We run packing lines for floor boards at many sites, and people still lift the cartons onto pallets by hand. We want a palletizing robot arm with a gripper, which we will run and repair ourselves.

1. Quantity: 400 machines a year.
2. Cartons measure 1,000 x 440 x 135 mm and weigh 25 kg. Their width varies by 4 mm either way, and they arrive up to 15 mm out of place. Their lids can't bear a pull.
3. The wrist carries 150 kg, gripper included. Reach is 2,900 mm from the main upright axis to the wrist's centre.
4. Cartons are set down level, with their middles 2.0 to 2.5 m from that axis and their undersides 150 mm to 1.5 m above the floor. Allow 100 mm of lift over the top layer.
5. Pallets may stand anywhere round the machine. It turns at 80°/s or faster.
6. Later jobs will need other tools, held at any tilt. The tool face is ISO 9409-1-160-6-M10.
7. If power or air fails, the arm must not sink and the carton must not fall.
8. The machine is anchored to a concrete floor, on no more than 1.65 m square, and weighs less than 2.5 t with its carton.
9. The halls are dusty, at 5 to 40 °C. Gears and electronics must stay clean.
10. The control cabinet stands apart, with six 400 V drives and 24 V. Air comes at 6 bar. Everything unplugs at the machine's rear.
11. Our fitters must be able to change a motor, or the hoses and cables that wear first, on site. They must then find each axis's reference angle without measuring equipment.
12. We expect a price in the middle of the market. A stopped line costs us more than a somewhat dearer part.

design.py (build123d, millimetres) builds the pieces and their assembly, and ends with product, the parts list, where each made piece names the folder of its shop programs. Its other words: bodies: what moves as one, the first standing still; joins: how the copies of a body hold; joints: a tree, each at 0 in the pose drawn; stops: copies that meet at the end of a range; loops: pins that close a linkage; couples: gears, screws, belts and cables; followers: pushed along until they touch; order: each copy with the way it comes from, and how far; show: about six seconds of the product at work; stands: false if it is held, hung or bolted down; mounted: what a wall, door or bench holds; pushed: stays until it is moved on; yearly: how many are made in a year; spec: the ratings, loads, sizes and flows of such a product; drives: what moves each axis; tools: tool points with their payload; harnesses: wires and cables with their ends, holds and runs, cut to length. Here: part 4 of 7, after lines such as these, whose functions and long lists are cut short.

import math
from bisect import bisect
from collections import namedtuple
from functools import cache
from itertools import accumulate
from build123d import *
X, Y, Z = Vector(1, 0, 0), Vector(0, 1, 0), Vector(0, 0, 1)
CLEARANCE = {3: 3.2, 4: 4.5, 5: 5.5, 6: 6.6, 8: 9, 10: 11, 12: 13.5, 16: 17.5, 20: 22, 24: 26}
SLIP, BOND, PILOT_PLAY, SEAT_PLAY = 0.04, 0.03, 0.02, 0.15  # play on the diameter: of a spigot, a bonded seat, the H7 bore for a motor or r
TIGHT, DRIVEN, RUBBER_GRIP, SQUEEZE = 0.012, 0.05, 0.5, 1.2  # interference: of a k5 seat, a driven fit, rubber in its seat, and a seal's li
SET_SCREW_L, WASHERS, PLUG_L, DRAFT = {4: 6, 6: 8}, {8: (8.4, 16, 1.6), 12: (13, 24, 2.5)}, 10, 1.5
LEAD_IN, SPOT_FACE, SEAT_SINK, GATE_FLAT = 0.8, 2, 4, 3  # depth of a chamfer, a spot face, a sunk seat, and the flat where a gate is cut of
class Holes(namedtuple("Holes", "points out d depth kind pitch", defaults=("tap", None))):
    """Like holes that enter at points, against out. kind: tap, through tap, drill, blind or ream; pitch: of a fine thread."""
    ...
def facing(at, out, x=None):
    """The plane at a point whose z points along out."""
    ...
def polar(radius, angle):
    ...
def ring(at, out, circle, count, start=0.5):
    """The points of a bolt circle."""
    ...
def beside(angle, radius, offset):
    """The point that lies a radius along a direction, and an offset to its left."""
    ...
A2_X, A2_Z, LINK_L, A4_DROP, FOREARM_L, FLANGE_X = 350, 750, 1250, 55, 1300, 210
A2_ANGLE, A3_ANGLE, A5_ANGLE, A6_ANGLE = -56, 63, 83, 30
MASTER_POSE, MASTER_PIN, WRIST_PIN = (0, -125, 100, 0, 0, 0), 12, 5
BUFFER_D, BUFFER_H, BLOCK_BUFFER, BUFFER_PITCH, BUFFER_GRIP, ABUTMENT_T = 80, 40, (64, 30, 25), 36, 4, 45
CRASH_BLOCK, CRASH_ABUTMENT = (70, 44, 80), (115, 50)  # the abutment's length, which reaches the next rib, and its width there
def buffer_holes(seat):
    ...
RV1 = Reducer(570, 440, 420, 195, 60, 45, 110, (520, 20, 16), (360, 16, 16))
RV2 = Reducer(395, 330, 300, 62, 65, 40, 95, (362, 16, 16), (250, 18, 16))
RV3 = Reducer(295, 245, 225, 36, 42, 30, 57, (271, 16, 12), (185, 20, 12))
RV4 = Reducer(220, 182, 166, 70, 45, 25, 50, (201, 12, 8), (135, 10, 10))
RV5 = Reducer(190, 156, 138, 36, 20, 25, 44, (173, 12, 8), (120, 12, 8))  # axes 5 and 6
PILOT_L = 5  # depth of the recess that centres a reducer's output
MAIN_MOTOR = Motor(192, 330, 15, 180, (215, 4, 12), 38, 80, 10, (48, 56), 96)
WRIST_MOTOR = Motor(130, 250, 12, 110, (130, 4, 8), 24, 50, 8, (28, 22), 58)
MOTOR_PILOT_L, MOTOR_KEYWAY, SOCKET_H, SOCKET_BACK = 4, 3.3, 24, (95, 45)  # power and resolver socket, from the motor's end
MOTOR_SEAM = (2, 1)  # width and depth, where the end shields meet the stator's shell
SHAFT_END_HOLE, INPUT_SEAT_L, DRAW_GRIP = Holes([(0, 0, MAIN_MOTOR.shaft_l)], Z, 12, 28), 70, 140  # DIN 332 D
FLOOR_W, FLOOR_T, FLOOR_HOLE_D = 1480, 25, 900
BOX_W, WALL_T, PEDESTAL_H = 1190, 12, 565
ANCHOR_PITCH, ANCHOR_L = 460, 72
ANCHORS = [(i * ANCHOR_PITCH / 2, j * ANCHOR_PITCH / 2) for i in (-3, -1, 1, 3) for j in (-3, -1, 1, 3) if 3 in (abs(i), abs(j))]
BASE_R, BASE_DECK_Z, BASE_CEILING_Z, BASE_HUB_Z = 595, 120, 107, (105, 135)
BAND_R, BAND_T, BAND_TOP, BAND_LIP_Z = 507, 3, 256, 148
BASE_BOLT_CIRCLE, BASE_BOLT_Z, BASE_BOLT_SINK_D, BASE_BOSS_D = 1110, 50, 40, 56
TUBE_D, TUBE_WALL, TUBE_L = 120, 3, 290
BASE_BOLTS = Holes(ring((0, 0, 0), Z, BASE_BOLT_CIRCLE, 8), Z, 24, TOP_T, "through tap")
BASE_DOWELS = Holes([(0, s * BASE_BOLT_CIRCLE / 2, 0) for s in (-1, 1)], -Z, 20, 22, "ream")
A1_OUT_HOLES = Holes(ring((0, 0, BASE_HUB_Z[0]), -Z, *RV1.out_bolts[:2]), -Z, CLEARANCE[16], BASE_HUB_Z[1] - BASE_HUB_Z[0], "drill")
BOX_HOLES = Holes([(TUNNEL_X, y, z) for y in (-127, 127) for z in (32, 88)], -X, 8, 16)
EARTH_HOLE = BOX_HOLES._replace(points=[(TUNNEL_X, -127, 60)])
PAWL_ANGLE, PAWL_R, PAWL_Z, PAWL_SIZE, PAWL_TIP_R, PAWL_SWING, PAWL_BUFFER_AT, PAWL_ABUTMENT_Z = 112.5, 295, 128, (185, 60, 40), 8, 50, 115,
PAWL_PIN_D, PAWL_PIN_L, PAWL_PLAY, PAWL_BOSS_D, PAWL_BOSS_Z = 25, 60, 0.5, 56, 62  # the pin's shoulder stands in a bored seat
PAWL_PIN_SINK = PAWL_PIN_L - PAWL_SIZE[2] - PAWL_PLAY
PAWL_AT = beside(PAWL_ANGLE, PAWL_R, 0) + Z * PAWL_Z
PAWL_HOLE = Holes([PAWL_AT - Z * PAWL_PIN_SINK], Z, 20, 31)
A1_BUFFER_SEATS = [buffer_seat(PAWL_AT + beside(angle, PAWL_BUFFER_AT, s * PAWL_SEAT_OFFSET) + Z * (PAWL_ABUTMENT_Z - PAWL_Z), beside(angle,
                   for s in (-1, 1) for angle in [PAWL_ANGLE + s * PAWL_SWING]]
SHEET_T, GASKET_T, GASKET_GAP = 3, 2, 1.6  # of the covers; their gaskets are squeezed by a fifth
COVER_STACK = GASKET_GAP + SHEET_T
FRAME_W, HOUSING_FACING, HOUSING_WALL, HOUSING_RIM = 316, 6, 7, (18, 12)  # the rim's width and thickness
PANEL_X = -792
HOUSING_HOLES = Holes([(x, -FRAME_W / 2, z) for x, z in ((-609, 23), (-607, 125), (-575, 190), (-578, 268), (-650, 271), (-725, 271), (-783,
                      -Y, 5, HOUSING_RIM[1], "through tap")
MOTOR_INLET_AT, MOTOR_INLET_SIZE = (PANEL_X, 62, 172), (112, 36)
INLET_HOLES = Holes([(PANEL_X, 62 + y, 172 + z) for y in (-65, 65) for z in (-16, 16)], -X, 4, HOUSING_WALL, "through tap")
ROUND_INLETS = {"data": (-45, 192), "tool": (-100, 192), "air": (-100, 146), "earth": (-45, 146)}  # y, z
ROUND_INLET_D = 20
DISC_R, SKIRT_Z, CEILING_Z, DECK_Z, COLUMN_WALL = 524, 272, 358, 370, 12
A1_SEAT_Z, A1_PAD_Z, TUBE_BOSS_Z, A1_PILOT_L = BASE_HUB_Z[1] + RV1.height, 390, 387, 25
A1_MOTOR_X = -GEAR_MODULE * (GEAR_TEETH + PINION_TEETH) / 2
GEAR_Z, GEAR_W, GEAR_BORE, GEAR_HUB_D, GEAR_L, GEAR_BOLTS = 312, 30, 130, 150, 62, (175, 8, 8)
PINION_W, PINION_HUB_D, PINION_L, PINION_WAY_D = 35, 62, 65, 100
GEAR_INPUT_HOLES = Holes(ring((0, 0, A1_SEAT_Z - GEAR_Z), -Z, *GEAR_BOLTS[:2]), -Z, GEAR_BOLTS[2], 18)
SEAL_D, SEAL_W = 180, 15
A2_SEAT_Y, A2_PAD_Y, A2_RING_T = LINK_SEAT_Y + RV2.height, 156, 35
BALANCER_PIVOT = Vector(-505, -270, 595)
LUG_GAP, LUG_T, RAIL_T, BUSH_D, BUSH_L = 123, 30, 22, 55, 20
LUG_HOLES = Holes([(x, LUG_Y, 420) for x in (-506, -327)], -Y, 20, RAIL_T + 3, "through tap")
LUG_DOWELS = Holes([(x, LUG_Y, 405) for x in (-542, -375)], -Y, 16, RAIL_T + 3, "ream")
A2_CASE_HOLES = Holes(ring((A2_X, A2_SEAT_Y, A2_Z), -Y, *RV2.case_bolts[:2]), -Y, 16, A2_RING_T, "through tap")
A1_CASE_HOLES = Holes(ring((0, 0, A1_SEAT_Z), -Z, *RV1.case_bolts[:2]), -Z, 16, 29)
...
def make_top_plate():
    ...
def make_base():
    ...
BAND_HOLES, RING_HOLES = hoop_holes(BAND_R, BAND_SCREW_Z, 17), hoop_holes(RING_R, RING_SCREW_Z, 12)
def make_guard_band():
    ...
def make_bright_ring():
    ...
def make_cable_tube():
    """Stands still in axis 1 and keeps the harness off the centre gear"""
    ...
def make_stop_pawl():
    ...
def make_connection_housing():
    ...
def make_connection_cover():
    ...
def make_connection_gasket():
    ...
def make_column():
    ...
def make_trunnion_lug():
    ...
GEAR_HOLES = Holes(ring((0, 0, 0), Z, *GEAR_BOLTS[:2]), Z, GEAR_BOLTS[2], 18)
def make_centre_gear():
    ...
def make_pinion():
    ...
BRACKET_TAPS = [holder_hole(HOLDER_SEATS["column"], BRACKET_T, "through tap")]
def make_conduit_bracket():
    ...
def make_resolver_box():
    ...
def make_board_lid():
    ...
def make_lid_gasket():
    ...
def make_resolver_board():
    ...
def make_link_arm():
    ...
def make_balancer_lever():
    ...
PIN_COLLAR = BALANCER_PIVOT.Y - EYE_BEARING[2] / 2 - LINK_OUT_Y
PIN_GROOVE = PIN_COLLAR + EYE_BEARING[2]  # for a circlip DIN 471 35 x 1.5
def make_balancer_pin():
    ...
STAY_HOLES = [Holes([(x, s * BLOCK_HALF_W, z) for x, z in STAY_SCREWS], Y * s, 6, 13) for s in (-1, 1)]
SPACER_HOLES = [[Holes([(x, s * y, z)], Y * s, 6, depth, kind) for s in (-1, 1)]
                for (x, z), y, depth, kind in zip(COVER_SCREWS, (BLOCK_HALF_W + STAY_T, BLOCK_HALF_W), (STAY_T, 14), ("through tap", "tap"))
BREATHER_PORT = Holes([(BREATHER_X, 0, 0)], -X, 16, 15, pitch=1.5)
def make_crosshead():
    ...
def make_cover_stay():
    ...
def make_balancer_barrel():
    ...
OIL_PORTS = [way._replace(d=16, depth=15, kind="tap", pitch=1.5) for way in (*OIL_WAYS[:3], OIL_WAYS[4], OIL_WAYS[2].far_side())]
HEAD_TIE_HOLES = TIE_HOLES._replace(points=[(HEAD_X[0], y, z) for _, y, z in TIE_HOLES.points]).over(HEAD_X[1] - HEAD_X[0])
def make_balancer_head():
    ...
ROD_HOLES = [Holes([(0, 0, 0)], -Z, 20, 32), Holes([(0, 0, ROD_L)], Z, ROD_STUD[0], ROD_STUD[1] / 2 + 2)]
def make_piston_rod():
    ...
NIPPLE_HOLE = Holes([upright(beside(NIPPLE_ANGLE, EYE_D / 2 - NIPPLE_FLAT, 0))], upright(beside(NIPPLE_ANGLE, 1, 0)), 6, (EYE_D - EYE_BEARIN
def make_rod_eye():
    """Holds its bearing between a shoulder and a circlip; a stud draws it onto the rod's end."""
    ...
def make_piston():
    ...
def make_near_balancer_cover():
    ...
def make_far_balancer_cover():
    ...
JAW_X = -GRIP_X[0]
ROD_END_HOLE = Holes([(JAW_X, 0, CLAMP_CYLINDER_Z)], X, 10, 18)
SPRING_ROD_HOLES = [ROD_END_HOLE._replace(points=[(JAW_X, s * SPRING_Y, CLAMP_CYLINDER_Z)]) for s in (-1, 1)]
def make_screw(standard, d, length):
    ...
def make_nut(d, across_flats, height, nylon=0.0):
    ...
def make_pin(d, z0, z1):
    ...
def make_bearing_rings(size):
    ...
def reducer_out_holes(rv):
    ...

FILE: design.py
def make_reducer_case(rv):
    inside, spigot, nose = rv.out_d / 2 + 0.02, (rv.spigot_d - SLIP) / 2, rv.height - PILOT_L - 3
    with BuildPart() as case:
        turn([(inside, -rv.spigot_l), (spigot, -rv.spigot_l), (spigot, 0), (rv.flange_d / 2, 0), (rv.flange_d / 2, rv.flange_t), (spigot, rv.flange_t), (spigot, nose), (inside, nose),
              (inside, rv.flange_t), (inside + 4, rv.flange_t), (inside + 4, 0), (inside, 0)])
        drill(Holes(ring((0, 0, 0), Z, *rv.case_bolts[:2]), Z, rv.case_bolts[2], 0).over(rv.flange_t))
        if rv is RV4:  # its dowel hole takes the mastering pin
            bore((-rv.case_bolts[0] / 2, 0, rv.flange_t), Z, WRIST_PIN, 12)
    return case.part


def make_reducer_output(rv):
    outside, inside = (rv.out_d - SLIP) / 2, rv.input_d / 2 + 0.04
    collar_room = [] if rv in (RV2, RV3) else [(inside, 10.04), (inside + 4, 10.04), (inside + 4, -0.04), (inside, -0.04)]
    with BuildPart() as output:
        turn([(inside, -rv.spigot_l), (outside, -rv.spigot_l), (outside, 0.04), (outside + 4, 0.04), (outside + 4, rv.flange_t - 0.04), (outside, rv.flange_t - 0.04), (outside, rv.height),
              (inside, rv.height), *collar_room])
        if rv is RV4:  # bolted through, from behind
            through = Holes(ring((0, 0, rv.height), -Z, *rv.out_bolts[:2]), -Z, rv.out_bolts[2], 0).over(A4_OUT_GRIP)
            drill(through)
            counterbore(through, 17.5, 20)
        else:
            drill(reducer_out_holes(rv))
        if rv is RV5:
            bore((0, 0, rv.height), Z, CARTRIDGE_D + SLIP, 23)
            drill(Holes(ring((0, 0, rv.height), Z, rv.out_bolts[0], 4, 1 / 3), Z, A5_DOWELS.d + TIGHT, 14))
    return output.part


def make_reducer_input(rv):
    with BuildPart() as shaft:
        peg((0, 0, -rv.spigot_l), Z, rv.input_d, rv.spigot_l + rv.height - 26)
        if rv not in (RV2, RV3):  # those two are carried by their motors
            peg((0, 0, 0), Z, rv.input_d + 8, 10)
        if rv is RV1:
            face = A1_SEAT_Z - GEAR_Z
            peg((0, 0, face), Z, rv.input_d, 10)
            peg((0, 0, face), -Z, GEAR_HUB_D - SLIP, PILOT_L - 1)
            bore((0, 0, rv.height), Z, GEAR_BORE, 300)
            drill(GEAR_INPUT_HOLES)
        elif rv in (RV2, RV3):
            mouth = (A2_SEAT_Y - A2_PAD_Y if rv is RV2 else A3_SEAT_Y - ARM_FAR_Y) + MAIN_MOTOR.shaft_l - INPUT_SEAT_L
            draw_hole = SHAFT_END_HOLE._replace(points=[(0, 0, mouth + INPUT_SEAT_L)]).over(DRAW_GRIP)
            peg((0, 0, mouth), Z, rv.input_d, -mouth)
            peg((0, 0, mouth), Z, PINION_HUB_D + 2, 78)
            bore((0, 0, mouth), -Z, MAIN_MOTOR.shaft_d, INPUT_SEAT_L, LEAD_IN)
            hub_keyway(MAIN_MOTOR.shaft_d, mouth, mouth + INPUT_SEAT_L, MAIN_MOTOR.key_w, MOTOR_KEYWAY)
            drill(draw_hole)
            counterbore(draw_hole, 20, rv.height)
        else:
            d, depth = (A4_SHAFT.d, rv.spigot_l + 1) if rv is RV4 else (SHAFT_D, 60)
            bore((0, 0, -rv.spigot_l), -Z, d + TIGHT + SLIP, depth)
            bore((0, 0, -rv.spigot_l), -Z, d - 8, 200)
            hub_keyway(d, -rv.spigot_l, depth - rv.spigot_l)
    return shaft.part


def motor_sockets(motor):
    """The mouths of the power and the resolver socket."""
    return [Vector(0, -motor.side / 2 - SOCKET_H, back - motor.length) for back in SOCKET_BACK]


def motor_stack(motor):
    """Where stator, brake and resolver lie in the housing, and its bore."""
    return [(round(-a * motor.length), round(-b * motor.length)) for a, b in ((0.58, 0.13), (0.78, 0.63), (0.91, 0.83))], round(0.77 * motor.side)


def make_motor_housing(motor):
    circle, count, thread = motor.bolts
    with BuildPart() as housing:
        extrude(rounded_rectangle(Plane.XY, motor.side, motor.side, motor.side / 10), amount=22 - motor.length)
        extrude(rounded_rectangle(Plane.XY.offset(22 - motor.length), motor.side - 4, motor.side - 4, motor.side / 4), amount=-22, taper=25)
        for point in ring((0, 0, -motor.flange_t), Z, circle + 4.4 * thread, count):  # channels for the screws
            extrude(rounded_rectangle(Plane(point), 5.4 * thread, 5.4 * thread, thread), amount=-motor.length, mode=Mode.SUBTRACT)
        for z in motor_stack(motor)[0][0]:
            with BuildSketch(Plane.XY.offset(z - 8)):
                Rectangle(motor.side, motor.side)
                Rectangle(motor.side - 2 * MOTOR_SEAM[1], motor.side - 2 * MOTOR_SEAM[1], mode=Mode.SUBTRACT)
            extrude(amount=MOTOR_SEAM[0], mode=Mode.SUBTRACT)
        peg((0, 0, 0), Z, motor.pilot_d - SLIP, MOTOR_PILOT_L)
        for mouth in motor_sockets(motor):  # M23
            peg(mouth, Y, 26, SOCKET_H + 1)
            bore(mouth, -Y, 21, 1)
        peg((0, 0, 16 - motor.length), Z, motor_stack(motor)[1], motor.length - 42, Mode.SUBTRACT)
        bore((0, 0, MOTOR_PILOT_L), Z, motor.shaft_d + 0.1, motor.length - 1)
        drill(Holes(ring((0, 0, 0), -Z, circle, count), -Z, thread, 0).over(motor.flange_t))
    return housing.part


def make_motor_ring(motor, which):
    """0: the stator, 1: the holding brake, 2: the resolver."""
    spans, outside = motor_stack(motor)
    inside, (z0, z1) = (motor.rotor_d if which == 0 else motor.shaft_d) / 2 + 0.6, spans[which]
    return turned([(inside, z0), (outside / 2, z0), (outside / 2, z1), (inside, z1)])


def make_motor_rotor(motor):
    with BuildPart() as rotor:
        peg((0, 0, motor.shaft_l), -Z, motor.shaft_d + TIGHT, motor.shaft_l + motor.length - 5.05)
        peg((0, 0, -26.05), -Z, motor.shaft_d + 10, 20)
        z0, z1 = motor_stack(motor)[0][0]
        peg((0, 0, z0), Z, motor.rotor_d, z1 - z0)
        extrude(key_outline(motor.shaft_d / 2 - 4, *motor.key_at, motor.key_w), amount=7)
        if motor is MAIN_MOTOR:
            drill(SHAFT_END_HOLE)
    return rotor.part


def jaw_sectors(z, radius, middles, angle):
    """Sectors of a coupling, from a radius to its rim."""
    with BuildSketch(Plane.XY.offset(z)) as sketch:
        for middle in middles:
            Polygon(*[polar(r, middle + s * angle / 2) for r, s in ((radius / 2, -1), (COUPLING_D, -1), (COUPLING_D, 1), (radius / 2, 1))], align=None)
        Circle(COUPLING_D / 2, mode=Mode.INTERSECT)
        Circle(radius, mode=Mode.SUBTRACT)
    return sketch.sketch


def make_coupling_hub(d, *keyway):
    with BuildPart() as hub:
        add(sleeve(d + TIGHT, COUPLING_D, COUPLING_HUB_L))
        extrude(jaw_sectors(COUPLING_HUB_L, SPIDER_RING[1] / 2 + 0.5, [(k + 0.25) * 360 / COUPLING_JAWS for k in range(COUPLING_JAWS)], COUPLING_JAW_ANGLE), amount=COUPLING_L - 2 * COUPLING_HUB_L - COUPLING_GAP)
        hub_keyway(d, 0, COUPLING_HUB_L, *keyway)
        block((-COUPLING_D, 0), (-COUPLING_SLIT / 2, COUPLING_SLIT / 2), (0, COUPLING_HUB_L), Mode.SUBTRACT)
        drill(COUPLING_HOLE, COUPLING_HOLE.over(COUPLING_GRIP))
        counterbore(COUPLING_HOLE.over(COUPLING_GRIP), 11, 20)
    return hub.part


def make_coupling_spider():
    """Its teeth are drawn as the jaws squeeze them."""
    width, step = COUPLING_L - 2 * COUPLING_HUB_L, 180 / COUPLING_JAWS
    with BuildPart() as spider:
        add(sleeve(*SPIDER_RING, width))
        extrude(jaw_sectors(COUPLING_GAP, SPIDER_RING[1] / 2 - 1, [k * step for k in range(2 * COUPLING_JAWS)], step - COUPLING_JAW_ANGLE + 0.1), amount=width - 2 * COUPLING_GAP)
    return spider.part


def make_pulley(hub):
    land, step = PULLEY_R - 0.6, 360 / PULLEY_TEETH
    teeth = [polar(land - depth, (k + 0.5) * step + math.degrees(half / PULLEY_R)) for k in range(PULLEY_TEETH) for half, depth in ((-2, 0), (-1.3, 2.2), (1.3, 2.2), (2, 0))]
    with BuildPart() as pulley:
        extrude(outline(Plane.XY, teeth), amount=PULLEY_W)
        bore((0, 0, 0), -Z, hub.shaft_d, PULLEY_W)
        if hub.shaft_d == A5_SHAFT.d:  # the seat of the centre shaft's rear bearing
            bore((0, 0, 0), -Z, BEARINGS["61904"][1] + BOND, BEARINGS["61904"][2])
        hub_keyway(hub.shaft_d, 0, PULLEY_W)
        drill(set_screw_hole(hub), *[PULLER_HOLES] * (hub.shaft_d > SHAFT_D))
    return pulley.part


def make_belt_tensioner():
    """Its flanges keep the belt on the plain pulleys. The roller turns on a ball bearing round the eccentric hub; drawn as one piece"""
    top = IDLER_HUB_L + PULLEY_W
    with BuildPart() as idler:
        peg((0, 0, 0), Z, IDLER_HUB_D, IDLER_HUB_L)
        peg((-IDLER_THROW, 0, IDLER_HUB_L), Z, IDLER_D, PULLEY_W)
        for z in (IDLER_HUB_L, top - 1.5):
            peg((-IDLER_THROW, 0, z), Z, IDLER_D + 8, 1.5)
        bore((0, 0, top), Z, 8.4, top)
        bore((0, 0, top), Z, 14, top - IDLER_GRIP)
        bore((-15, 0, top), Z, 5, 8)  # for the pin spanner
    return idler.part


def make_set_screw(d):
    length = SET_SCREW_L[d]
    with BuildPart() as screw:
        turn([(0, -length), (0.4 * d, -length), (d / 2, d / 10 - length), (d / 2, 0), (0, 0)])
        hexagon(d / 2, -d / 2, 0, Mode.SUBTRACT)
    return screw.part


def make_belt(centres, bend=0):
    """bend: the angle by which a roller on its back presses the upper run in."""
    roller, lean = IDLER_D / 2 + BELT_BACK, math.radians(bend)
    span = (centres / 2 - (PULLEY_R + roller) * math.sin(lean)) / math.cos(lean)
    half_lap = [(centres / 2, 0), (PULLEY_R * (math.pi + lean), 180 + bend), (span, 0)]
    legs = [*half_lap, (2 * roller * lean, -2 * bend), *half_lap[::-1]] if bend else [*half_lap[:2], (centres, 0), *half_lap[1::-1]]  # length, and turn to the left

    def along(s, out):
        """The point s along the pitch line, from the middle of the lower run, and out from it."""
        at, heading = Vector(centres / 2, -PULLEY_R), 0
        for length, angle in legs:
            run = min(max(s, 0), length)
            half_turn = angle * run / length / 2
            chord = 2 * length / math.radians(angle) * math.sin(math.radians(half_turn)) if angle else run
            at, heading, s = at + beside(heading + half_turn, chord, 0), heading + 2 * half_turn, s - length
        return at + beside(heading, 0, -out)

    stations = [0, *accumulate(length for length, _ in legs)]
    back = [Edge.make_three_point_arc(*(along(s, BELT_BACK) for s in (a, (a + b) / 2, b))) if angle else Edge.make_line(along(a, BELT_BACK), along(b, BELT_BACK))
            for (_, angle), a, b in zip(legs, stations, stations[1:])]
    teeth = [along((k + 0.5) * BELT_PITCH + half, -depth) for k in range(round(stations[-1] / BELT_PITCH)) for half, depth in ((-1.6, 0.57), (-0.8, BELT_TOOTH), (0.8, BELT_TOOTH), (1.6, 0.57))]
    with BuildPart() as belt:
        with BuildSketch():
            add(Face(Wire(back)))
            Polygon(*teeth, align=None, mode=Mode.SUBTRACT)
        extrude(amount=BELT_W)
    return belt.part


def make_mitre_gear(name):
    (gear, d, hand), hub = MITRES[name], HUBS[name]
    pitch, lean = gear.teeth * MITRE_MODULE / 2, math.sqrt(0.5)
    toe, root = 1 - gear.face_w * lean / pitch, 1.25 * MITRE_MODULE * lean
    flank = []
    for height in (k * MITRE_MODULE for k in (-1.5, -0.7, -0.3, 0.1, 0.5, 0.95)):
        point = Vector(*polar(pitch + height * lean, tooth_angle(gear.teeth / lean, MITRE_MODULE, pitch / lean + height, 0.15) / lean), pitch - height * lean)
        flank.append(point * (2 * pitch / (point.X + point.Z)))
    heel = [*flank, *(Vector(p.X, -p.Y, p.Z) for p in flank[::-1])]
    twist = hand * math.degrees(math.tan(math.radians(SPIRAL_ANGLE)) / lean)
    tooth = Solid.make_loft([Wire.make_polygon([(p * size).rotate(Axis.Z, twist * math.log(size)) for p in heel]) for size in (toe, (toe + 1) / 2, 1)])
    with BuildPart() as wheel:
        rim = (pitch - root + 0.1, pitch + root + 0.1)
        recess = [(toe * (pitch - root) - 3, gear.front)] if gear is LARGE_MITRE else []
        turn([(d / 2, gear.front), *recess, (toe * (pitch - root) - 0.3, toe * (pitch + root) - 0.35), rim, (rim[0] - 3, rim[1] + 3), (gear.hub_d / 2, gear.back - 8), (gear.hub_d / 2, gear.back), (d / 2, gear.back)])
        with PolarLocations(0, gear.teeth):
            add(tooth)
        if d == A5_SHAFT.d:
            bore((0, 0, gear.front), -Z, *THRUST_ROOM)
        hub_keyway(d, 0, gear.back)
        drill(set_screw_hole(hub))
    return wheel.part


def make_lip_seal(shaft_d, seat_d, width):
    inside, outside = shaft_d - SQUEEZE, seat_d + RUBBER_GRIP
    return turned([(inside / 2 - 0.02, width * 0.8), (inside / 2 + 1.5, 0), (outside / 2, 0), (outside / 2, width), (outside / 2 - 1.5, width), ((inside + outside) / 4, width * 0.4), (inside / 2 + 1.5, width)])


def make_o_ring(inside, cord):
    with BuildPart() as seal:
        Torus((inside + cord) / 2, cord / 2)
    return seal.part


def make_split_ring(inside, outside, thickness, gap):
    with BuildPart() as clip:
        add(sleeve(inside, outside, thickness))
        block((0, outside), (-gap / 2, gap / 2), (0, thickness), Mode.SUBTRACT)
    return clip.part


def make_buffer():
    return turned([(0, -16), (6, -16), (6, 0), (BUFFER_D / 2, 0), (BUFFER_D / 2, BUFFER_H - 5), (BUFFER_D / 2 - 5, BUFFER_H), (0, BUFFER_H)])


def make_block_buffer(size):
    screws = buffer_holes(Plane.XY).over(BUFFER_GRIP)
    with BuildPart() as buffer:
        extrude(rounded_rectangle(Plane.XY, *size[:2], 3), amount=size[2])
        drill(screws)
        counterbore(screws, 11, size[2])
    return buffer.part


def make_taper_plug():
    with BuildPart() as plug:
        peg((0, 0, 0), -Z, 16, PLUG_L)
        hexagon(8, -5, 0, Mode.SUBTRACT)
    return plug.part


def make_breather():
    with BuildPart() as breather:
        turn([(4, -12), (8, -12), (8, 6), (9, 6), (7, 22), (0, 22), (0, 19), (4, 19)])
        hexagon(22, 0, 6)
        bore((0, 0, 0), -Z, 8, 19)
    return breather.part


def make_screw_plug():
    with BuildPart() as plug:
        turn([(0, -12), (8, -12), (8, 0), (10.5, 0), (10.5, 3), (0, 3)])
        hexagon(8, -4.5, 3, Mode.SUBTRACT)
    return plug.part


def barbs(d):
    """The ribbed shank of a rubber plug for a hole."""
    rib, root = (d + RUBBER_GRIP) / 2, d / 2 - 0.5
    return [(root, -7), (rib, -5.5), (rib, -4), (root, -4), (rib, -2.5), (rib, 0)]


def make_trunnion_cap():
    return turned([(0, -7), *barbs(BUSH_D), (39, 0), (37, 3), (0, 4)])


def make_grommet(d):
    return turned([(d / 2 - 3, -7), *barbs(d), (d / 2 + 4, 0), (d / 2 + 3, 3), (d / 2 - 1, 3), (d / 2 - 3, 1)])


def make_accumulator():
    radius = ACCUMULATOR_D / 2
    with BuildPart() as bottle:
        turn([(0, 22), (radius, 22), (radius, ACCUMULATOR_L), (0, ACCUMULATOR_L)])
        fillet(edges().filter_by(GeomType.CIRCLE), 26)
        peg((0, 0, -12), Z, 16, ACCUMULATOR_L + 24)
        hexagon(27, 0, 23)
        bore((0, 0, -12), -Z, 8, 30)
    return bottle.part


def make_gauge():
    return turned([(0, -12), (8, -12), (8, 0), (11, 0), (11, 10), (20, 10), (20, 36), (18, 36), (18, 34), (0, 34)])


def make_filling_valve():
    with BuildPart() as valve:
        peg((0, 0, -12), Z, 16, 36)
        hexagon(22, 0, 9)
    return valve.part


def make_grease_nipple():
    with BuildPart() as nipple:
        turn([(1, -5.5), (3, -5.5), (3, 3), (2, 5), (2, 6), (3.25, 7.5), (2, 10), (1, 10)])
        hexagon(7, 0, 3)
        bore((0, 0, 10), Z, 2, 16)
    return nipple.part


def make_clamp(d):
    """Two halves that close round the laid harness, drawn as one piece"""
    with BuildPart() as clamp:
        Box(CLAMP_L, CLAMP_W, CLAMP_H, align=(Align.CENTER, Align.CENTER, Align.MIN))
        fillet(edges().filter_by(Axis.Z), 8)
        bore((CLAMP_L, 0, CLAMP_H / 2), X, d, 2 * CLAMP_L)
        drill(clamp_holes(Plane.XY).over(CLAMP_H))
    return clamp.part


def make_line_holder(height):
    """The ring hinges open for the line, and is drawn shut"""
    with BuildPart() as holder:
        peg((0, 0, -10), Z, 8, 10)
        peg((0, 0, 0), Z, 18, height)
        peg((-12, 0, height), X, LINE_D + 15, 24)
        bore((12, 0, height), X, LINE_D, 24)
    return holder.part


def make_tie_mount():
    with BuildPart() as mount:
        block((-7, 7), (-15, 15), (0, TIE_MOUNT_H))
        block((-3, 3), (-15, 15), (3, 6), Mode.SUBTRACT)
        peg((0, 0, 0), -Z, 6, 10)
    return mount.part


def make_motor_inlet():
    with BuildPart() as inlet:
        extrude(rounded_rectangle(Plane.XY, 43, 140, 4), amount=5)
        extrude(rounded_rectangle(Plane.XY, 40, 118, 4), amount=30)
        extrude(rounded_rectangle(Plane.XY, 32, 106, 2), amount=-14)
        extrude(rounded_rectangle(Plane.XY.offset(30), 34, 110, 2), amount=-14, mode=Mode.SUBTRACT)
        drill(Holes([(p[2] - MOTOR_INLET_AT[2], p[1] - MOTOR_INLET_AT[1], 0) for p in INLET_HOLES.points], Z, 4, 0).over(5))
    return inlet.part


def make_bulkhead(d, inside, height, depth=None):
    """A socket, air coupling or gland that a nut holds in a panel."""
    with BuildPart() as fitting:
        hexagon(d + 7, 0, 6)
        peg((0, 0, -12), Z, d, 12)
        peg((0, 0, 0), Z, d + 3, height)
        bore((0, 0, height), Z, inside, depth or height + 12)
    return fitting.part


def make_rail():
    with BuildPart() as rail:
        extrude(outline(Plane.YZ, RAIL_SECTION), amount=RAIL_L / 2, both=True)
        screws = Holes([(k * RAIL_PITCH, 0, 0) for k in (-1, 0, 1)], Z, 6, 0).over(RAIL_GRIP)
        drill(screws)
        counterbore(screws, 11, 10)
    return rail.part


def make_carriage():
    with BuildPart() as carriage:
        block((-52, 52), (-24, 24), (5.5, CARRIAGE_H))
        extrude(offset(outline(Plane.YZ, RAIL_SECTION), 0.04, kind=Kind.INTERSECTION, mode=Mode.PRIVATE).faces()[0], amount=60, both=True, mode=Mode.SUBTRACT)
        drill(CARRIAGE_HOLES)
    return carriage.part


def make_clamp_cylinder():
    x0, x1 = CLAMP_CYLINDER_X
    with BuildPart() as barrel:
        extrude(rounded_rectangle(facing((x0, 0, CLAMP_CYLINDER_Z), X), CLAMP_CYLINDER_W, CLAMP_CYLINDER_W, 8), amount=x1 - x0)
        peg((x0 + 20, 0, CLAMP_CYLINDER_Z), X, 63, JAW_TRAVEL[1] - JAW_TRAVEL[0] + 15, Mode.SUBTRACT)
        bore((x1, 0, CLAMP_CYLINDER_Z), X, 16.06, 20)
        for x in CLAMP_PORTS:
            peg((x, 1 - CLAMP_CYLINDER_W / 2, CLAMP_CYLINDER_Z), -Y, 12, 16)
        drill(CYLINDER_HOLES)
    return barrel.part


def make_clamp_piston():
    start = CLAMP_CYLINDER_X[0] + 20 - JAW_TRAVEL[0]
    with BuildPart() as piston:
        peg((start, 0, CLAMP_CYLINDER_Z), X, 62.9, 15)
        peg((start, 0, CLAMP_CYLINDER_Z), X, 16, JAW_X - start)
        drill(ROD_END_HOLE)
    return piston.part


def make_jaw_spring():
    """Drawn as the open jaw squeezes it, with its coils as ridges on a sleeve; on a carton it reaches to its seat"""
    inside, outside, length = JAW_SPRING
    radius, pitch = (outside + DRIVEN) / 2, (length - SPRING_WIRE) / (SPRING_COILS - 1)
    ridges = [p for k in range(SPRING_COILS) for p in ((radius, k * pitch), (radius, k * pitch + SPRING_WIRE), (radius - 2, k * pitch + (pitch + SPRING_WIRE) / 2))]
    return turned([(inside / 2, 0), *ridges[:-1], (inside / 2, length)])


def make_tine_cylinder():
    """Stands on its eye, at the origin."""
    with BuildPart() as barrel:
        peg((0, 0.2 - SHOULDER_L / 2, 0), Y, 28, SHOULDER_L - 0.4)
        block((-10, 10), (-7, 7), (0, 60))
        turn([(0, 56), (19, 56), (19, 178), (12, 178), (12, 185), (6.03, 185), (6.03, 110 + TINE_STROKE), (16, 110 + TINE_STROKE), (16, 94), (0, 94)])
        for x, z in TINE_PORTS:
            peg((-18, 0, z), -X, 10, -18 - x)
            peg((x, 0, z - 7), Z, 12, ELBOW_H + 7)
        bore((0, SHOULDER_L, 0), Y, 10.05, 2 * SHOULDER_L)
    return barrel.part


def make_tine_piston():
    eye = TINE_Z + CRANK_AT[1] - CYLINDER_Z
    with BuildPart() as piston:
        turn([(0, 94), (15.95, 94), (15.95, 110), (6, 110), (6, eye), (0, eye)])
        peg((0, 0.2 - SHOULDER_L / 2, eye), Y, 28, SHOULDER_L - 0.4)
        bore((0, SHOULDER_L, eye), Y, 10.05, 2 * SHOULDER_L)
    return piston.part


def make_shoulder_screw(thread_d, thread_l, d, length, head_d, head_h):
    with BuildPart() as screw:
        turn([(0, -thread_l), (thread_d / 2, -thread_l), (thread_d / 2, 0), (d / 2, 0), (d / 2, length), (head_d / 2, length), (head_d / 2, length + head_h), (0, length + head_h)])
        hexagon(round(d / 2), length + 0.4 * head_h, length + head_h, Mode.SUBTRACT)
    return screw.part


def make_valve_terminal():
    with BuildPart() as valves:
        extrude(rounded_rectangle(Plane(VALVE_AT), *VALVE_SIZE[:2], 4), amount=VALVE_SIZE[2])
        for x in (-35, 0, 35):
            extrude(rounded_rectangle(Plane(Vector(VALVE_AT) + (x, 0, VALVE_SIZE[2])), 30, 60, 3), amount=6)
        for mouths, out, d in (([VALVE_SOCKET, VALVE_SUPPLY], -X, 14), (VALVE_INPUTS, X, 10), (VALVE_OUTLETS, Y, 12)):
            for mouth in mouths:
                peg(Vector(VALVE_AT) + mouth, -out, d, 12)
        for mouth in VALVE_SIDE_PORTS:  # elbows
            peg(Vector(VALVE_AT) + mouth, X, 12, 20)
            peg(Vector(VALVE_AT) + mouth + X * 14, Y, 10, 10)
        drill(VALVE_HOLES.over(VALVE_SIZE[2]))
    return valves.part


def make_pressure_switch():
    with BuildPart() as switch:
        extrude(rounded_rectangle(Plane(PRESSURE_SWITCH_AT), *PRESSURE_SWITCH_SIZE[:2], 4), amount=PRESSURE_SWITCH_SIZE[2])
        for mouth, d in zip(PRESSURE_SWITCH_PORTS, (12, 8)):
            peg(Vector(PRESSURE_SWITCH_AT) + mouth, -X, d, 12)
        drill(PRESSURE_SWITCH_HOLES.over(PRESSURE_SWITCH_SIZE[2]))
    return switch.part


def make_sensor():
    with BuildPart() as sensor:
        peg((0, 0, 0), -Z, SENSOR_D, 52)
        hexagon(24, 0, 16)
    return sensor.part


def make_carton():
    with BuildPart() as carton:
        Box(*CARTON_SIZE, align=(Align.CENTER, Align.CENTER, Align.MIN))
        chamfer(edges(), 2)
    return carton.part


# ======== Places
def on(frame, at, out=Z, x=None, spin=0):
    return frame * Location(facing(at, out, x)) * Rot(0, 0, spin)


def at_holes(frame, *patterns, lift=0.0):
    return [on(frame, Vector(p) + holes.out * lift, holes.out) for holes in patterns for p in holes.points]


O = (0, 0, 0)
SEAT_FRAMES = {"base": BASE, "riser": BASE, "column": BASE, "shoulder": LINK, "elbow": LINK, "forearm": ARM, "rear": ARM, "gripper": TOOL}
SEAT_BODIES = {"base": "base", "riser": "column", "column": "column", "shoulder": "link arm", "elbow": "link arm", "forearm": "forearm", "rear": "forearm", "gripper": "gripper"}
CLAMP_AT = [SEAT_FRAMES[name] * Location(seat) for name, seat in CLAMP_SEATS.items()]
REDUCER_AT = [on(BASE, (0, 0, A1_SEAT_Z), -Z), on(BASE, (A2_X, A2_SEAT_Y, A2_Z), -Y), on(ARM, (0, A3_SEAT_Y, A4_DROP), -Y, -Z),
              on(ARM, (A4_SEAT_X, 0, 0), X), on(SWING, (0, A5_SEAT_Y, 0), Y), on(SWING, (A6_SEAT_X, 0, 0), X)]
OUTPUT_AT = [REDUCER_AT[0], on(LINK, (0, A2_SEAT_Y, 0), -Y), on(LINK, (LINK_L, A3_SEAT_Y, 0), -Y), REDUCER_AT[3], on(WRIST, (0, A5_SEAT_Y, 0), Y), on(TOOL, (0, 0, FLANGE_X - A6_SEAT_X), -Z)]
MAIN_MOTOR_AT = [on(BASE, (A1_MOTOR_X, 0, A1_PAD_Z), -Z), on(BASE, (A2_X, A2_PAD_Y, A2_Z), -Y), on(ARM, (0, ARM_FAR_Y, A4_DROP), -Y, -Z)]
MOTOR_ROWS = (MOTOR_PITCH, -MOTOR_PITCH, 0)  # axes 4, 5, 6
WRIST_MOTOR_AT = [on(ARM, (ARM_X[0] - PLATE_T, 0, z), X) for z in MOTOR_ROWS]
ROW_AT = [on(ARM, (0, 0, z), X, spin=180 * (z < 0)) for z in MOTOR_ROWS]  # of what turns with each of these motors
COUPLING_AT = [place * Pos(0, 0, ARM_X[0]) for place in ROW_AT]
DRIVEN_HUB_AT = [on(place, Z * COUPLING_L, -Z) for place in COUPLING_AT]
COUPLING_SCREW_AT = [at_holes(place, COUPLING_HOLE, lift=COUPLING_GRIP)[0] for place in (*COUPLING_AT, *DRIVEN_HUB_AT)]

BELT_CARTRIDGE_AT = [place * Pos(0, 0, REAR_BEARING_X) for place in ROW_AT[:2]]
BELT_BEARING_AT = [place * Pos(0, 0, z) for place in BELT_CARTRIDGE_AT for z in (0, BELT_CARTRIDGE_L - BEARINGS["6204"][2])]
MIDDLE_BEARING_AT = [on(ARM, (x, 0, 0), X) for x in MIDDLE_BEARING_X]
APEX = (APEX_X, 0, 0)
# The short shafts that run in cartridges: piece, sizes, place, body of the shaft, body of the cartridge, place of the cartridge
Spindle = namedtuple("Spindle", "copy stub place body holder cartridge")
SPINDLES = [Spindle("A5 cross shaft-1", A5_CROSS, on(WRIST, APEX, Y), "A5 cross shaft", "wrist", on(WRIST, (APEX_X, CHEEK_Y[1], 0), Y)),
            Spindle("A6 cross shaft-1", A6_CROSS, on(WRIST, APEX, -Y, spin=45), "A6 cross shaft", "wrist", on(WRIST, (APEX_X, -CHEEK_Y[1], 0), -Y)),
            Spindle("A5 input shaft-1", A5_INPUT, on(WRIST, O, Y), "A5 input", "wrist", on(WRIST, (0, CHEEK_Y[1], 0), Y)),
            Spindle("A6 cross shaft-2", A6_CROSS, on(WRIST, O, -Y, spin=135 - A5_ANGLE), "A6 knuckle shaft", "wrist", on(WRIST, (0, -CHEEK_Y[1], 0), -Y)),
            Spindle("A6 input shaft-1", A6_INPUT, on(SWING, O, X), "A6 input", "swing", on(SWING, (SWING_CARTRIDGE_X, 0, 0), X, spin=45))]
# Every keyed shaft: place, diameter, stations of its two keys, body
KEYED = [*[(s.place, SHAFT_D, s.stub.keys, s.body) for s in SPINDLES],
         *[(on(ARM, O, X), t.d, (t.start + t.keys[0], t.end - t.keys[1]), name) for t, name in ((A4_SHAFT, "A4 shaft"), (A5_SHAFT, "A5 shaft"), (A6_SHAFT, "A6 shaft"))],
         *[(place, SHAFT_D, stub.keys, name) for place, stub, name in zip(ROW_AT, PULLEY_SHAFTS, ("A4 rotor", "A5 rotor"))]]
BEARING_6004_AT = [s.cartridge * Pos(0, 0, z) for s in SPINDLES for z in (-CARTRIDGE_L, CARTRIDGE_FLANGE_T - 12)]
BELT_EDGE = (PULLEY_W - BELT_W) / 2
IDLER_AT = [*[on(ARM, holes.points[0], -X, Y) * Pos(0, 0, lift) for holes, lift in zip(ARM_IDLER_HOLES, (0, IDLER_SPACER_L))], *at_holes(WRIST, *FORK_IDLER_HOLES)]
HUB_AT = {"Pinion": [BASE * Pos(A1_MOTOR_X, 0, A1_PAD_Z - MAIN_MOTOR.shaft_l)],
          "Pulley": [*[s.place * Pos(0, 0, PULLEY_Y) for s in SPINDLES[:4]], *[place * Pos(0, 0, x) for x, place in zip((A4_PULLEY_X, A5_PULLEY_X), ROW_AT)]],
          "A4 tube pulley": [on(ARM, (A4_PULLEY_X, 0, 0), X)], "A5 tube pulley": [on(ARM, (A5_PULLEY_X, 0, 0), X)],
          "Tube mitre gear": [on(WRIST, APEX, -X)], "Large mitre gear": [SPINDLES[0].place], "Small mitre gear": [on(WRIST, APEX, -X), SPINDLES[4].place],
          "Cross mitre gear": [SPINDLES[k].place for k in (1, 3)]}
GEARED = [SPINDLES[k] for k in (0, 1, 3, 4)]
ROOT_CARTRIDGE, PIN_AT, PAWL = on(WRIST, (ROOT_SEAT_X, 0, 0), -X), on(LINK, (EYE_AT[0], LINK_OUT_Y, EYE_AT[1]), Y), on(BASE, PAWL_AT, spin=PAWL_ANGLE)
JAW_SPRING_AT = [TOOL, TOOL * Pos(0, 2 * SPRING_Y, 0)]
PISTON_AT, EYE_FRAME = on(BALANCER, (ROD_X + PISTON_SINK - PISTON_L, 0, 0), X), BALANCER * Pos(PULL.length, 0, 0)
# By thread: the hub's copy, and the place of its set screw
SET_SCREW_AT = {d: {f"{name}-{n}": on(place, (-hub.shaft_d / 2 - length, 0, hub.station), -X) for name, hub in HUBS.items() if hub.thread == d for n, place in enumerate(HUB_AT[name], 1)}
                for d, length in SET_SCREW_L.items()}

# Screws by their place: standard, length, body, frame, tapped holes, grip. Cap screws up to M20 are class 12.9.
# All go in with thread locker, which also seals those that reach oil; the flanges of reducers, motors, cartridges, belt hatch and connection housing get flange sealant.
# Neither is drawn
CAP, BUTTON = "ISO4762", "ISO7380"
Screws = namedtuple("Screws", "standard length body frame holes grip")
SCREWS = {name: Screws(*row) for name, row in {
    "Base bolt": (CAP, 75, "base", BASE, [BASE_BOLTS], BASE_BOLT_Z),
    "A1 output bolt": (CAP, 55, "base", OUTPUT_AT[0], [reducer_out_holes(RV1)], A1_OUT_HOLES.depth),
    "Band screw": (BUTTON, 12, "base", BASE, BAND_HOLES, BAND_T),
    "Frame screw": (CAP, 20, "base", BASE, [BOX_HOLES], HOUSING_WALL),
    "Earth screw": (CAP, 20, "base", BASE, [EARTH_HOLE], HOUSING_WALL),
    "Connection cover screw": (BUTTON, 12, "base", BASE, [HOUSING_HOLES], COVER_STACK),
    "Inlet screw": (CAP, 12, "base", BASE, [INLET_HOLES], 5),
    "A1 buffer screw": (CAP, 16, "base", BASE, [*map(buffer_holes, A1_BUFFER_SEATS)], BUFFER_GRIP),
    "A1 case bolt": (CAP, 70, "column", BASE, [A1_CASE_HOLES], RV1.flange_t),
    "Gear screw": (CAP, 45, "A1 gear", BASE * Pos(0, 0, GEAR_Z), [GEAR_HOLES], GEAR_W),
    "Ring screw": (BUTTON, 12, "column", BASE, RING_HOLES, BAND_T),
    "A1 motor screw": (CAP, 30, "column", BASE, [A1_MOTOR_HOLES], MAIN_MOTOR.flange_t),
    "A2 motor screw": (CAP, 30, "column", BASE, [A2_MOTOR_HOLES], MAIN_MOTOR.flange_t),
    "A2 case bolt": (CAP, 70, "column", BASE, [A2_CASE_HOLES], RV2.flange_t),
    "Lug bolt": (CAP, 50, "column", BASE, [LUG_HOLES], LUG_T),
    "Bracket screw": (CAP, 16, "column", BASE, [BRACKET_HOLES], BRACKET_T),
    "Tray screw": (CAP, 20, "column", BASE, [TRAY_HOLES], TRAY_FOOT[2]),
    "Board screw": (CAP, 8, "column", TRAY, [BOARD_HOLES], BOARD_T),
    "Lid screw": (BUTTON, 12, "column", TRAY, [LID_HOLES], COVER_STACK),
    "A2 output bolt": (CAP, 50, "link arm", OUTPUT_AT[1], [reducer_out_holes(RV2)], LINK_FLANGE_T),
    "A3 output bolt": (CAP, 45, "link arm", OUTPUT_AT[2], [reducer_out_holes(RV3)], LINK_FLANGE_T),
    "Lever bolt": (CAP, 35, "link arm", LINK, [LEVER_HOLES], LEVER_T),
    "Duct screw": (BUTTON, 12, "link arm", LINK, [DUCT_HOLES], DUCT_T),
    "Elbow cover screw": (BUTTON, 12, "link arm", LINK, [ELBOW_COVER_HOLES], DUCT_T),
    "Pin screw": (CAP, 35, "link arm", PIN_AT, [PIN_HOLE], PIN_GRIP),
    "Piston screw": (CAP, 60, "balancer rod", on(BALANCER, (ROD_X, 0, 0), X), ROD_HOLES[:1], PISTON_L - PISTON_SINK),
    "Stay screw": (CAP, 16, "balancer", BALANCER, STAY_HOLES, STAY_T),
    "Balancer cover screw": (BUTTON, 60, "balancer", BALANCER, SPACER_HOLES[1], SPACER_L + COVER_T + COVER_WASHER[2]),
    "Rear cover screw": (BUTTON, 50, "balancer", BALANCER, SPACER_HOLES[0], SPACER_L - STAY_T + COVER_T + COVER_WASHER[2]),
    "A3 case bolt": (CAP, 55, "forearm", ARM, [A3_CASE_HOLES], RV3.flange_t),
    "A3 motor screw": (CAP, 35, "forearm", ARM, [A3_MOTOR_HOLES], MAIN_MOTOR.flange_t),
    "A3 buffer screw": (CAP, 16, "forearm", ARM, [*map(buffer_holes, A3_BUFFER_SEATS)], BUFFER_GRIP),
    "Hatch screw": (BUTTON, 12, "forearm", ARM, [HATCH_HOLES], SHEET_T),
    "Belt cartridge screw": (BUTTON, 16, "forearm", ARM, BELT_CARTRIDGE_HOLES, BELT_FLANGE_T),
    "Motor plate screw": (CAP, 35, "forearm", ARM, [PLATE_HOLES], PLATE_T),
    "Wrist motor screw": (CAP, 30, "forearm", ARM, [WRIST_MOTOR_HOLES], WRIST_MOTOR.flange_t),
    "A4 tensioner screw": (CAP, 40, "forearm", ARM, ARM_IDLER_HOLES[:1], IDLER_GRIP),
    "A5 tensioner screw": (CAP, 75, "forearm", ARM, ARM_IDLER_HOLES[1:], IDLER_GRIP + IDLER_SPACER_L),
    "Wrist tensioner screw": (CAP, 40, "wrist", WRIST, FORK_IDLER_HOLES, IDLER_GRIP),
    "Extension bolt": (CAP, 45, "forearm", ARM, [EXTENSION_HOLES], EXTENSION_FLANGE_T + WASHERS[12][2]),
    "A4 case bolt": (CAP, 40, "forearm", ARM, [A4_CASE_HOLES], RV4.flange_t),
    "A4 output bolt": (CAP, 100, "wrist", WRIST, [ROOT_HOLES], A4_OUT_GRIP),
    "Cartridge screw": (CAP, 16, "wrist", WRIST, CARTRIDGE_HOLES, CARTRIDGE_FLANGE_T),
    "Root cartridge screw": (CAP, 16, "wrist", WRIST, [ROOT_CARTRIDGE_HOLES], CARTRIDGE_FLANGE_T),
    "A5 output bolt": (CAP, 25, "wrist", OUTPUT_AT[4], [reducer_out_holes(RV5)], A5_OUT_GRIP + WASHERS[8][2]),
    "Belt cover screw": (CAP, 35, "wrist", WRIST, COVER_HOLES, COVER_GRIP),
    "A5 case bolt": (CAP, 40, "swing", SWING, [A5_CASE_HOLES], RV5.flange_t),
    "A6 case bolt": (CAP, 40, "swing", SWING, [A6_CASE_HOLES], RV5.flange_t),
    "Swing cartridge screw": (CAP, 16, "swing", SWING, [SWING_CARTRIDGE_HOLES], CARTRIDGE_FLANGE_T),
    "A6 output bolt": (CAP, 25, "gripper", OUTPUT_AT[5], [reducer_out_holes(RV5)], FLANGE_GRIP),
    "Gripper bolt": (CAP, 90, "gripper", TOOL, [FLANGE_HOLES], -GRIP_UNDER),
    "Guard screw": (CAP, 30, "gripper", TOOL, [GUARD_HOLES], GRIP_PLATE_T),
    "Fixed jaw screw": (CAP, 30, "gripper", TOOL, EDGE_HOLES[:1], FIXED_JAW_T),
    "Skirt screw": (CAP, 25, "gripper", TOOL, [EDGE_HOLES[1], *END_HOLES], SKIRT_T),
    "Jaw corner screw": (CAP, 25, "gripper", TOOL, CORNER_HOLES[:1], FIXED_JAW_T),
    "Side corner screw": (CAP, 20, "gripper", TOOL, CORNER_HOLES[1:], SKIRT_T),
    "Block screw": (BUTTON, 25, "gripper", TOOL, [BLOCK_HOLES], FIXED_JAW_T),
    "Rail screw": (CAP, 25, "gripper", TOOL, [RAIL_HOLES], RAIL_GRIP),
    "Mount screw": (CAP, 35, "gripper", TOOL, [MOUNT_HOLES, *SPRING_MOUNT_HOLES], GRIP_PLATE_T),
    "Cylinder screw": (CAP, 35, "gripper", TOOL, [CYLINDER_HOLES], MOUNT_T),
    "Valve screw": (CAP, 45, "gripper", TOOL, [VALVE_HOLES, PRESSURE_SWITCH_HOLES], VALVE_SIZE[2]),
    "Carriage screw": (CAP, 12, "jaw", TOOL, [JAW_HOLES], JAW_T),
    "Rod screw": (CAP, 20, "jaw", TOOL, [ROD_END_HOLE, *SPRING_ROD_HOLES], JAW_T),
}.items()}
CLAMP_SCREW_L, COUPLING_SCREW_L, DRAW_SCREW_L = 80, 20, 160


def screws(name):
    row = SCREWS[name]
    return [place * make_screw(row.standard, row.holes[0].d, row.length) for place in at_holes(row.frame, *row.holes, lift=row.grip)]


def placed(piece, places):
    return [place * piece for place in places]


if __name__ == "__main__":
    rings = {size: make_bearing_rings(size) for size in BEARINGS}
    wrist_reducer = [make(RV5) for make in (make_reducer_case, make_reducer_output, make_reducer_input)]
    assembly = Compound(children=[
        Location() * make_floor_plate(),  # Floor plate-1
        *placed(make_pedestal_wall(), [on(Rot(0, 0, 90 * k), (0, WALL_T - BOX_W / 2, FLOOR_T), -Y) for k in range(4)]),  # Pedestal wall
        BASE * make_top_plate(),  # Top plate-1
        *placed(make_pin(20, -ANCHOR_L, 0), [Pos(*p, ANCHOR_L) for p in ANCHORS]),  # Anchor stud
        *placed(make_nut(20, 30, 18), [Pos(*p, FLOOR_T) for p in ANCHORS]),  # Anchor nut
        *placed(make_pin(BASE_DOWELS.d + TIGHT, 0, 40), at_holes(BASE, BASE_DOWELS, lift=-18)),  # Base dowel
        BASE * make_base(),  # Base-1
        *placed(make_guard_band(), [BASE, BASE * Rot(0, 0, 180)]),  # Guard band
        BASE * Pos(0, 0, BASE_HUB_Z[0]) * make_cable_tube(),  # Cable tube-1
        *placed(make_grommet(TUBE_D - 2 * TUBE_WALL), [on(BASE, Z * BASE_HUB_Z[0], -Z), on(BASE, Z * (BASE_HUB_Z[0] + TUBE_L))]),  # Tube grommet
        PAWL * make_stop_pawl(),  # Stop pawl-1
        PAWL * Pos(0, 0, -PAWL_PIN_SINK) * make_shoulder_screw(PAWL_HOLE.d, 27, PAWL_PIN_D - SLIP, PAWL_PIN_L, 36, 16),  # Pawl screw-1
        *placed(make_block_buffer(CRASH_BLOCK), [BASE * Location(seat) for seat in A1_BUFFER_SEATS]),  # Crash block
        *placed(make_block_buffer(BLOCK_BUFFER), [ARM * Location(seat) for seat in A3_BUFFER_SEATS]),  # Block buffer
        BASE * make_connection_housing(),  # Connection housing-1
        BASE * make_connection_gasket(),  # Connection gasket-1
        BASE * Pos(0, -GASKET_GAP, 0) * make_connection_cover(),  # Connection cover-1
        on(BASE, MOTOR_INLET_AT, -X) * make_motor_inlet(),  # Motor inlet-1
        on(BASE, (PANEL_X, *ROUND_INLETS["data"]), -X) * make_bulkhead(ROUND_INLET_D, 18, 30, 12),  # Data inlet-1
        on(BASE, (PANEL_X, *ROUND_INLETS["tool"]), -X) * make_bulkhead(ROUND_INLET_D, 18, 30, 12),  # Tool inlet-1
        on(BASE, (PANEL_X, *ROUND_INLETS["air"]), -X) * make_bulkhead(ROUND_INLET_D, 8, 40),  # Air inlet-1
        *placed(make_nut(ROUND_INLET_D, 24, 4), [on(BASE, (PANEL_X + HOUSING_WALL, *p), X) for p in ROUND_INLETS.values()]),  # Inlet nut
        on(BASE, (PANEL_X, *ROUND_INLETS["earth"]), -X) * make_bulkhead(ROUND_INLET_D, 6, 20, 18),  # Earth inlet-1
        BASE * make_column(),  # Column-1
        *placed(make_bright_ring(), [BASE, BASE * Rot(0, 0, 180)]),  # Bright ring
        REDUCER_AT[0] * make_reducer_case(RV1),  # A1 reducer case-1
        OUTPUT_AT[0] * make_reducer_output(RV1),  # A1 reducer output-1
        REDUCER_AT[0] * make_reducer_input(RV1),  # A1 reducer input-1
        BASE * Pos(0, 0, GEAR_Z) * make_centre_gear(),  # Centre gear-1
        *placed(make_pinion(), HUB_AT["Pinion"]),  # Pinion
        on(BASE, (0, 0, CEILING_Z + SEAL_W), -Z) * make_lip_seal(GEAR_HUB_D, SEAL_D, SEAL_W),  # Gear seal-1
        *placed(make_screw_plug(), [*at_holes(BASE, *COLUMN_PLUGS), *at_holes(BALANCER, *OIL_PORTS[:2])]),  # Oil plug
        *placed(make_taper_plug(), [*at_holes(BASE, A1_DRAIN), *at_holes(ARM, TENSIONER_PORTS), *at_holes(WRIST, *FORK_PLUGS), *at_holes(SWING, *SWING_PLUGS)]),  # Taper plug
        *placed(make_motor_housing(MAIN_MOTOR), MAIN_MOTOR_AT),  # Main motor housing
        *placed(make_motor_ring(MAIN_MOTOR, 0), MAIN_MOTOR_AT),  # Main motor stator
        *placed(make_motor_ring(MAIN_MOTOR, 1), MAIN_MOTOR_AT),  # Main motor brake
        *placed(make_motor_ring(MAIN_MOTOR, 2), MAIN_MOTOR_AT),  # Main motor resolver
        *placed(make_motor_rotor(MAIN_MOTOR), MAIN_MOTOR_AT),  # Main motor rotor
        REDUCER_AT[1] * make_reducer_case(RV2),  # A2 reducer case-1
        OUTPUT_AT[1] * make_reducer_output(RV2),  # A2 reducer output-1
        REDUCER_AT[1] * make_reducer_input(RV2),  # A2 reducer input-1
        *placed(make_screw(CAP, SHAFT_END_HOLE.d, DRAW_SCREW_L), [at_holes(place, SHAFT_END_HOLE, lift=DRAW_GRIP)[0] for place in MAIN_MOTOR_AT[1:]]),  # Draw screw
        *placed(make_buffer(), at_holes(BASE, *A2_BUFFER_HOLES)),  # Stop buffer
        BASE * make_trunnion_lug(),  # Trunnion lug-1
        *placed(make_pin(LUG_DOWELS.d - BOND, 0, 40), [*at_holes(BASE, LUG_DOWELS, lift=-20), *at_holes(LINK, LEVER_DOWELS, lift=-22)]),  # Shear dowel
        *placed(sleeve(JOURNAL_D, BUSH_D + DRIVEN, BUSH_L), [on(BASE, BALANCER_PIVOT + Y * (s * LUG_GAP), Y * s) for s in (1, -1)]),  # Trunnion bush
        on(BASE, BALANCER_PIVOT - Y * (LUG_GAP + LUG_T), -Y) * make_trunnion_cap(),  # Trunnion cap-1
        BASE * make_conduit_bracket(),  # Conduit bracket-1
        *placed(make_nut(8, 13, 4), at_holes(BASE, BRACKET_TAPS[0].far_side())),  # Holder nut
        TRAY * make_resolver_box(),  # Resolver box-1
        TRAY * make_lid_gasket(),  # Lid gasket-1
        TRAY * Pos(0, 0, GASKET_GAP) * make_board_lid(),  # Board lid-1
        TRAY * Pos(BOARD_AT) * make_resolver_board(),  # Resolver board-1
        on(TRAY, GLAND_AT, X) * make_bulkhead(GLAND_D, GLAND_BORE, 26),  # Cable gland-1
        on(TRAY, GLAND_AT - X * GLAND_WALL, -X) * make_nut(GLAND_D, 36, 5),  # Gland nut-1
        BALANCER * make_crosshead(),  # Crosshead-1
        on(BALANCER, (BARREL_X[0], 0, 0), X) * make_balancer_barrel(),  # Balancer barrel-1
        BALANCER * make_balancer_head(),  # Balancer head-1
        on(BALANCER, (BARREL_X[1] + O_RING_GROOVE[2] / 2, 0, 0), X) * make_o_ring(75.5, 2),  # Barrel seal-1
        on(BALANCER, (ROD_SEAL_X[1], 0, 0), -X) * make_lip_seal(ROD_D, ROD_SEAL_D, 7),  # Rod seal-1

        on(BALANCER, (HEAD_X[1] - WIPER_W, 0, 0), -X) * sleeve(ROD_D + 0.06, ROD_BUSH_D + DRIVEN, ROD_BUSH_L),  # Rod bush-1
        on(BALANCER, (HEAD_X[1] - WIPER_W, 0, 0), X) * make_lip_seal(ROD_D, ROD_SEAL_D, WIPER_W),  # Rod wiper-1
        *placed(make_breather(), at_holes(BALANCER, BREATHER_PORT)),  # Breather
        *placed(make_pin(12, -TIE_L, 0), at_holes(BALANCER, TIE_HOLES, lift=TIE_L - 20)),  # Tie rod
        *placed(make_nut(12, 18, 10.8), at_holes(BALANCER, HEAD_TIE_HOLES)),  # Tie rod nut
        *placed(make_accumulator(), at_holes(BALANCER, OIL_PORTS[3])),  # Accumulator
        *placed(make_gauge(), at_holes(BALANCER, OIL_PORTS[2])),  # Pressure gauge
        *placed(make_filling_valve(), at_holes(BALANCER, OIL_PORTS[4])),  # Filling valve
        *placed(make_cover_stay(), [BALANCER, BALANCER * Rot(180, 0, 0)]),  # Cover stay
        *placed(sleeve(CLEARANCE[6], SPACER_D, SPACER_L), at_holes(BALANCER, *SPACER_HOLES[1])),  # Cover spacer
        *placed(sleeve(CLEARANCE[6], SPACER_D, SPACER_L - STAY_T), at_holes(BALANCER, *SPACER_HOLES[0])),  # Rear cover spacer
        BALANCER * make_near_balancer_cover(),  # Near balancer cover-1
        BALANCER * make_far_balancer_cover(),  # Far balancer cover-1
        *placed(sleeve(*COVER_WASHER), [on(BALANCER, (x, s * COVER_HALF_W, z), Y * s) for s in (-1, 1) for x, z in COVER_SCREWS]),  # Cover washer
        on(BALANCER, (ROD_X, 0, 0), X) * make_piston_rod(),  # Piston rod-1
        PISTON_AT * make_piston(),  # Piston-1
        PISTON_AT * Pos(0, 0, PISTON_GROOVE[1] + 0.5) * sleeve(2 * PISTON_GROOVE[0], BARREL_BORE + SQUEEZE, 9),  # Piston seal-1
        *placed(make_split_ring(BARREL_BORE - 2 * GUIDE_T, BARREL_BORE - 0.06, 9.7, 3), [PISTON_AT * Pos(0, 0, start + 0.15) for start, _ in GUIDE_GROOVES]),  # Guide tape
        EYE_FRAME * make_rod_eye(),  # Rod eye-1
        on(EYE_FRAME, X * (ROD_STUD[1] / 2 - EYE_SHANK), X) * make_pin(ROD_STUD[0], -ROD_STUD[1], 0),  # Rod stud-1
        PIN_AT * Pos(0, 0, PIN_COLLAR) * rings["BS2-2207"][0],  # Eye bearing inner ring-1
        PIN_AT * Pos(0, 0, PIN_COLLAR) * rings["BS2-2207"][1],  # Eye bearing outer ring-1
        PIN_AT * Pos(0, 0, PIN_GROOVE + 0.05) * make_split_ring(64, EYE_CLIP_GROOVE[0], 2.5, 16),  # Eye circlip-1
        *placed(make_grease_nipple(), at_holes(EYE_FRAME, NIPPLE_HOLE)),  # Grease nipple
        on(BALANCER, (ROD_X - SOCKET_GROOVE[2] / 2, 0, 0), X) * make_o_ring(2 * SOCKET_GROOVE[0], 3),  # Piston O-ring-1
        LINK * make_link_arm(),  # Link arm-1
        LINK * make_balancer_lever(),  # Balancer lever-1
        PIN_AT * make_balancer_pin(),  # Balancer pin-1
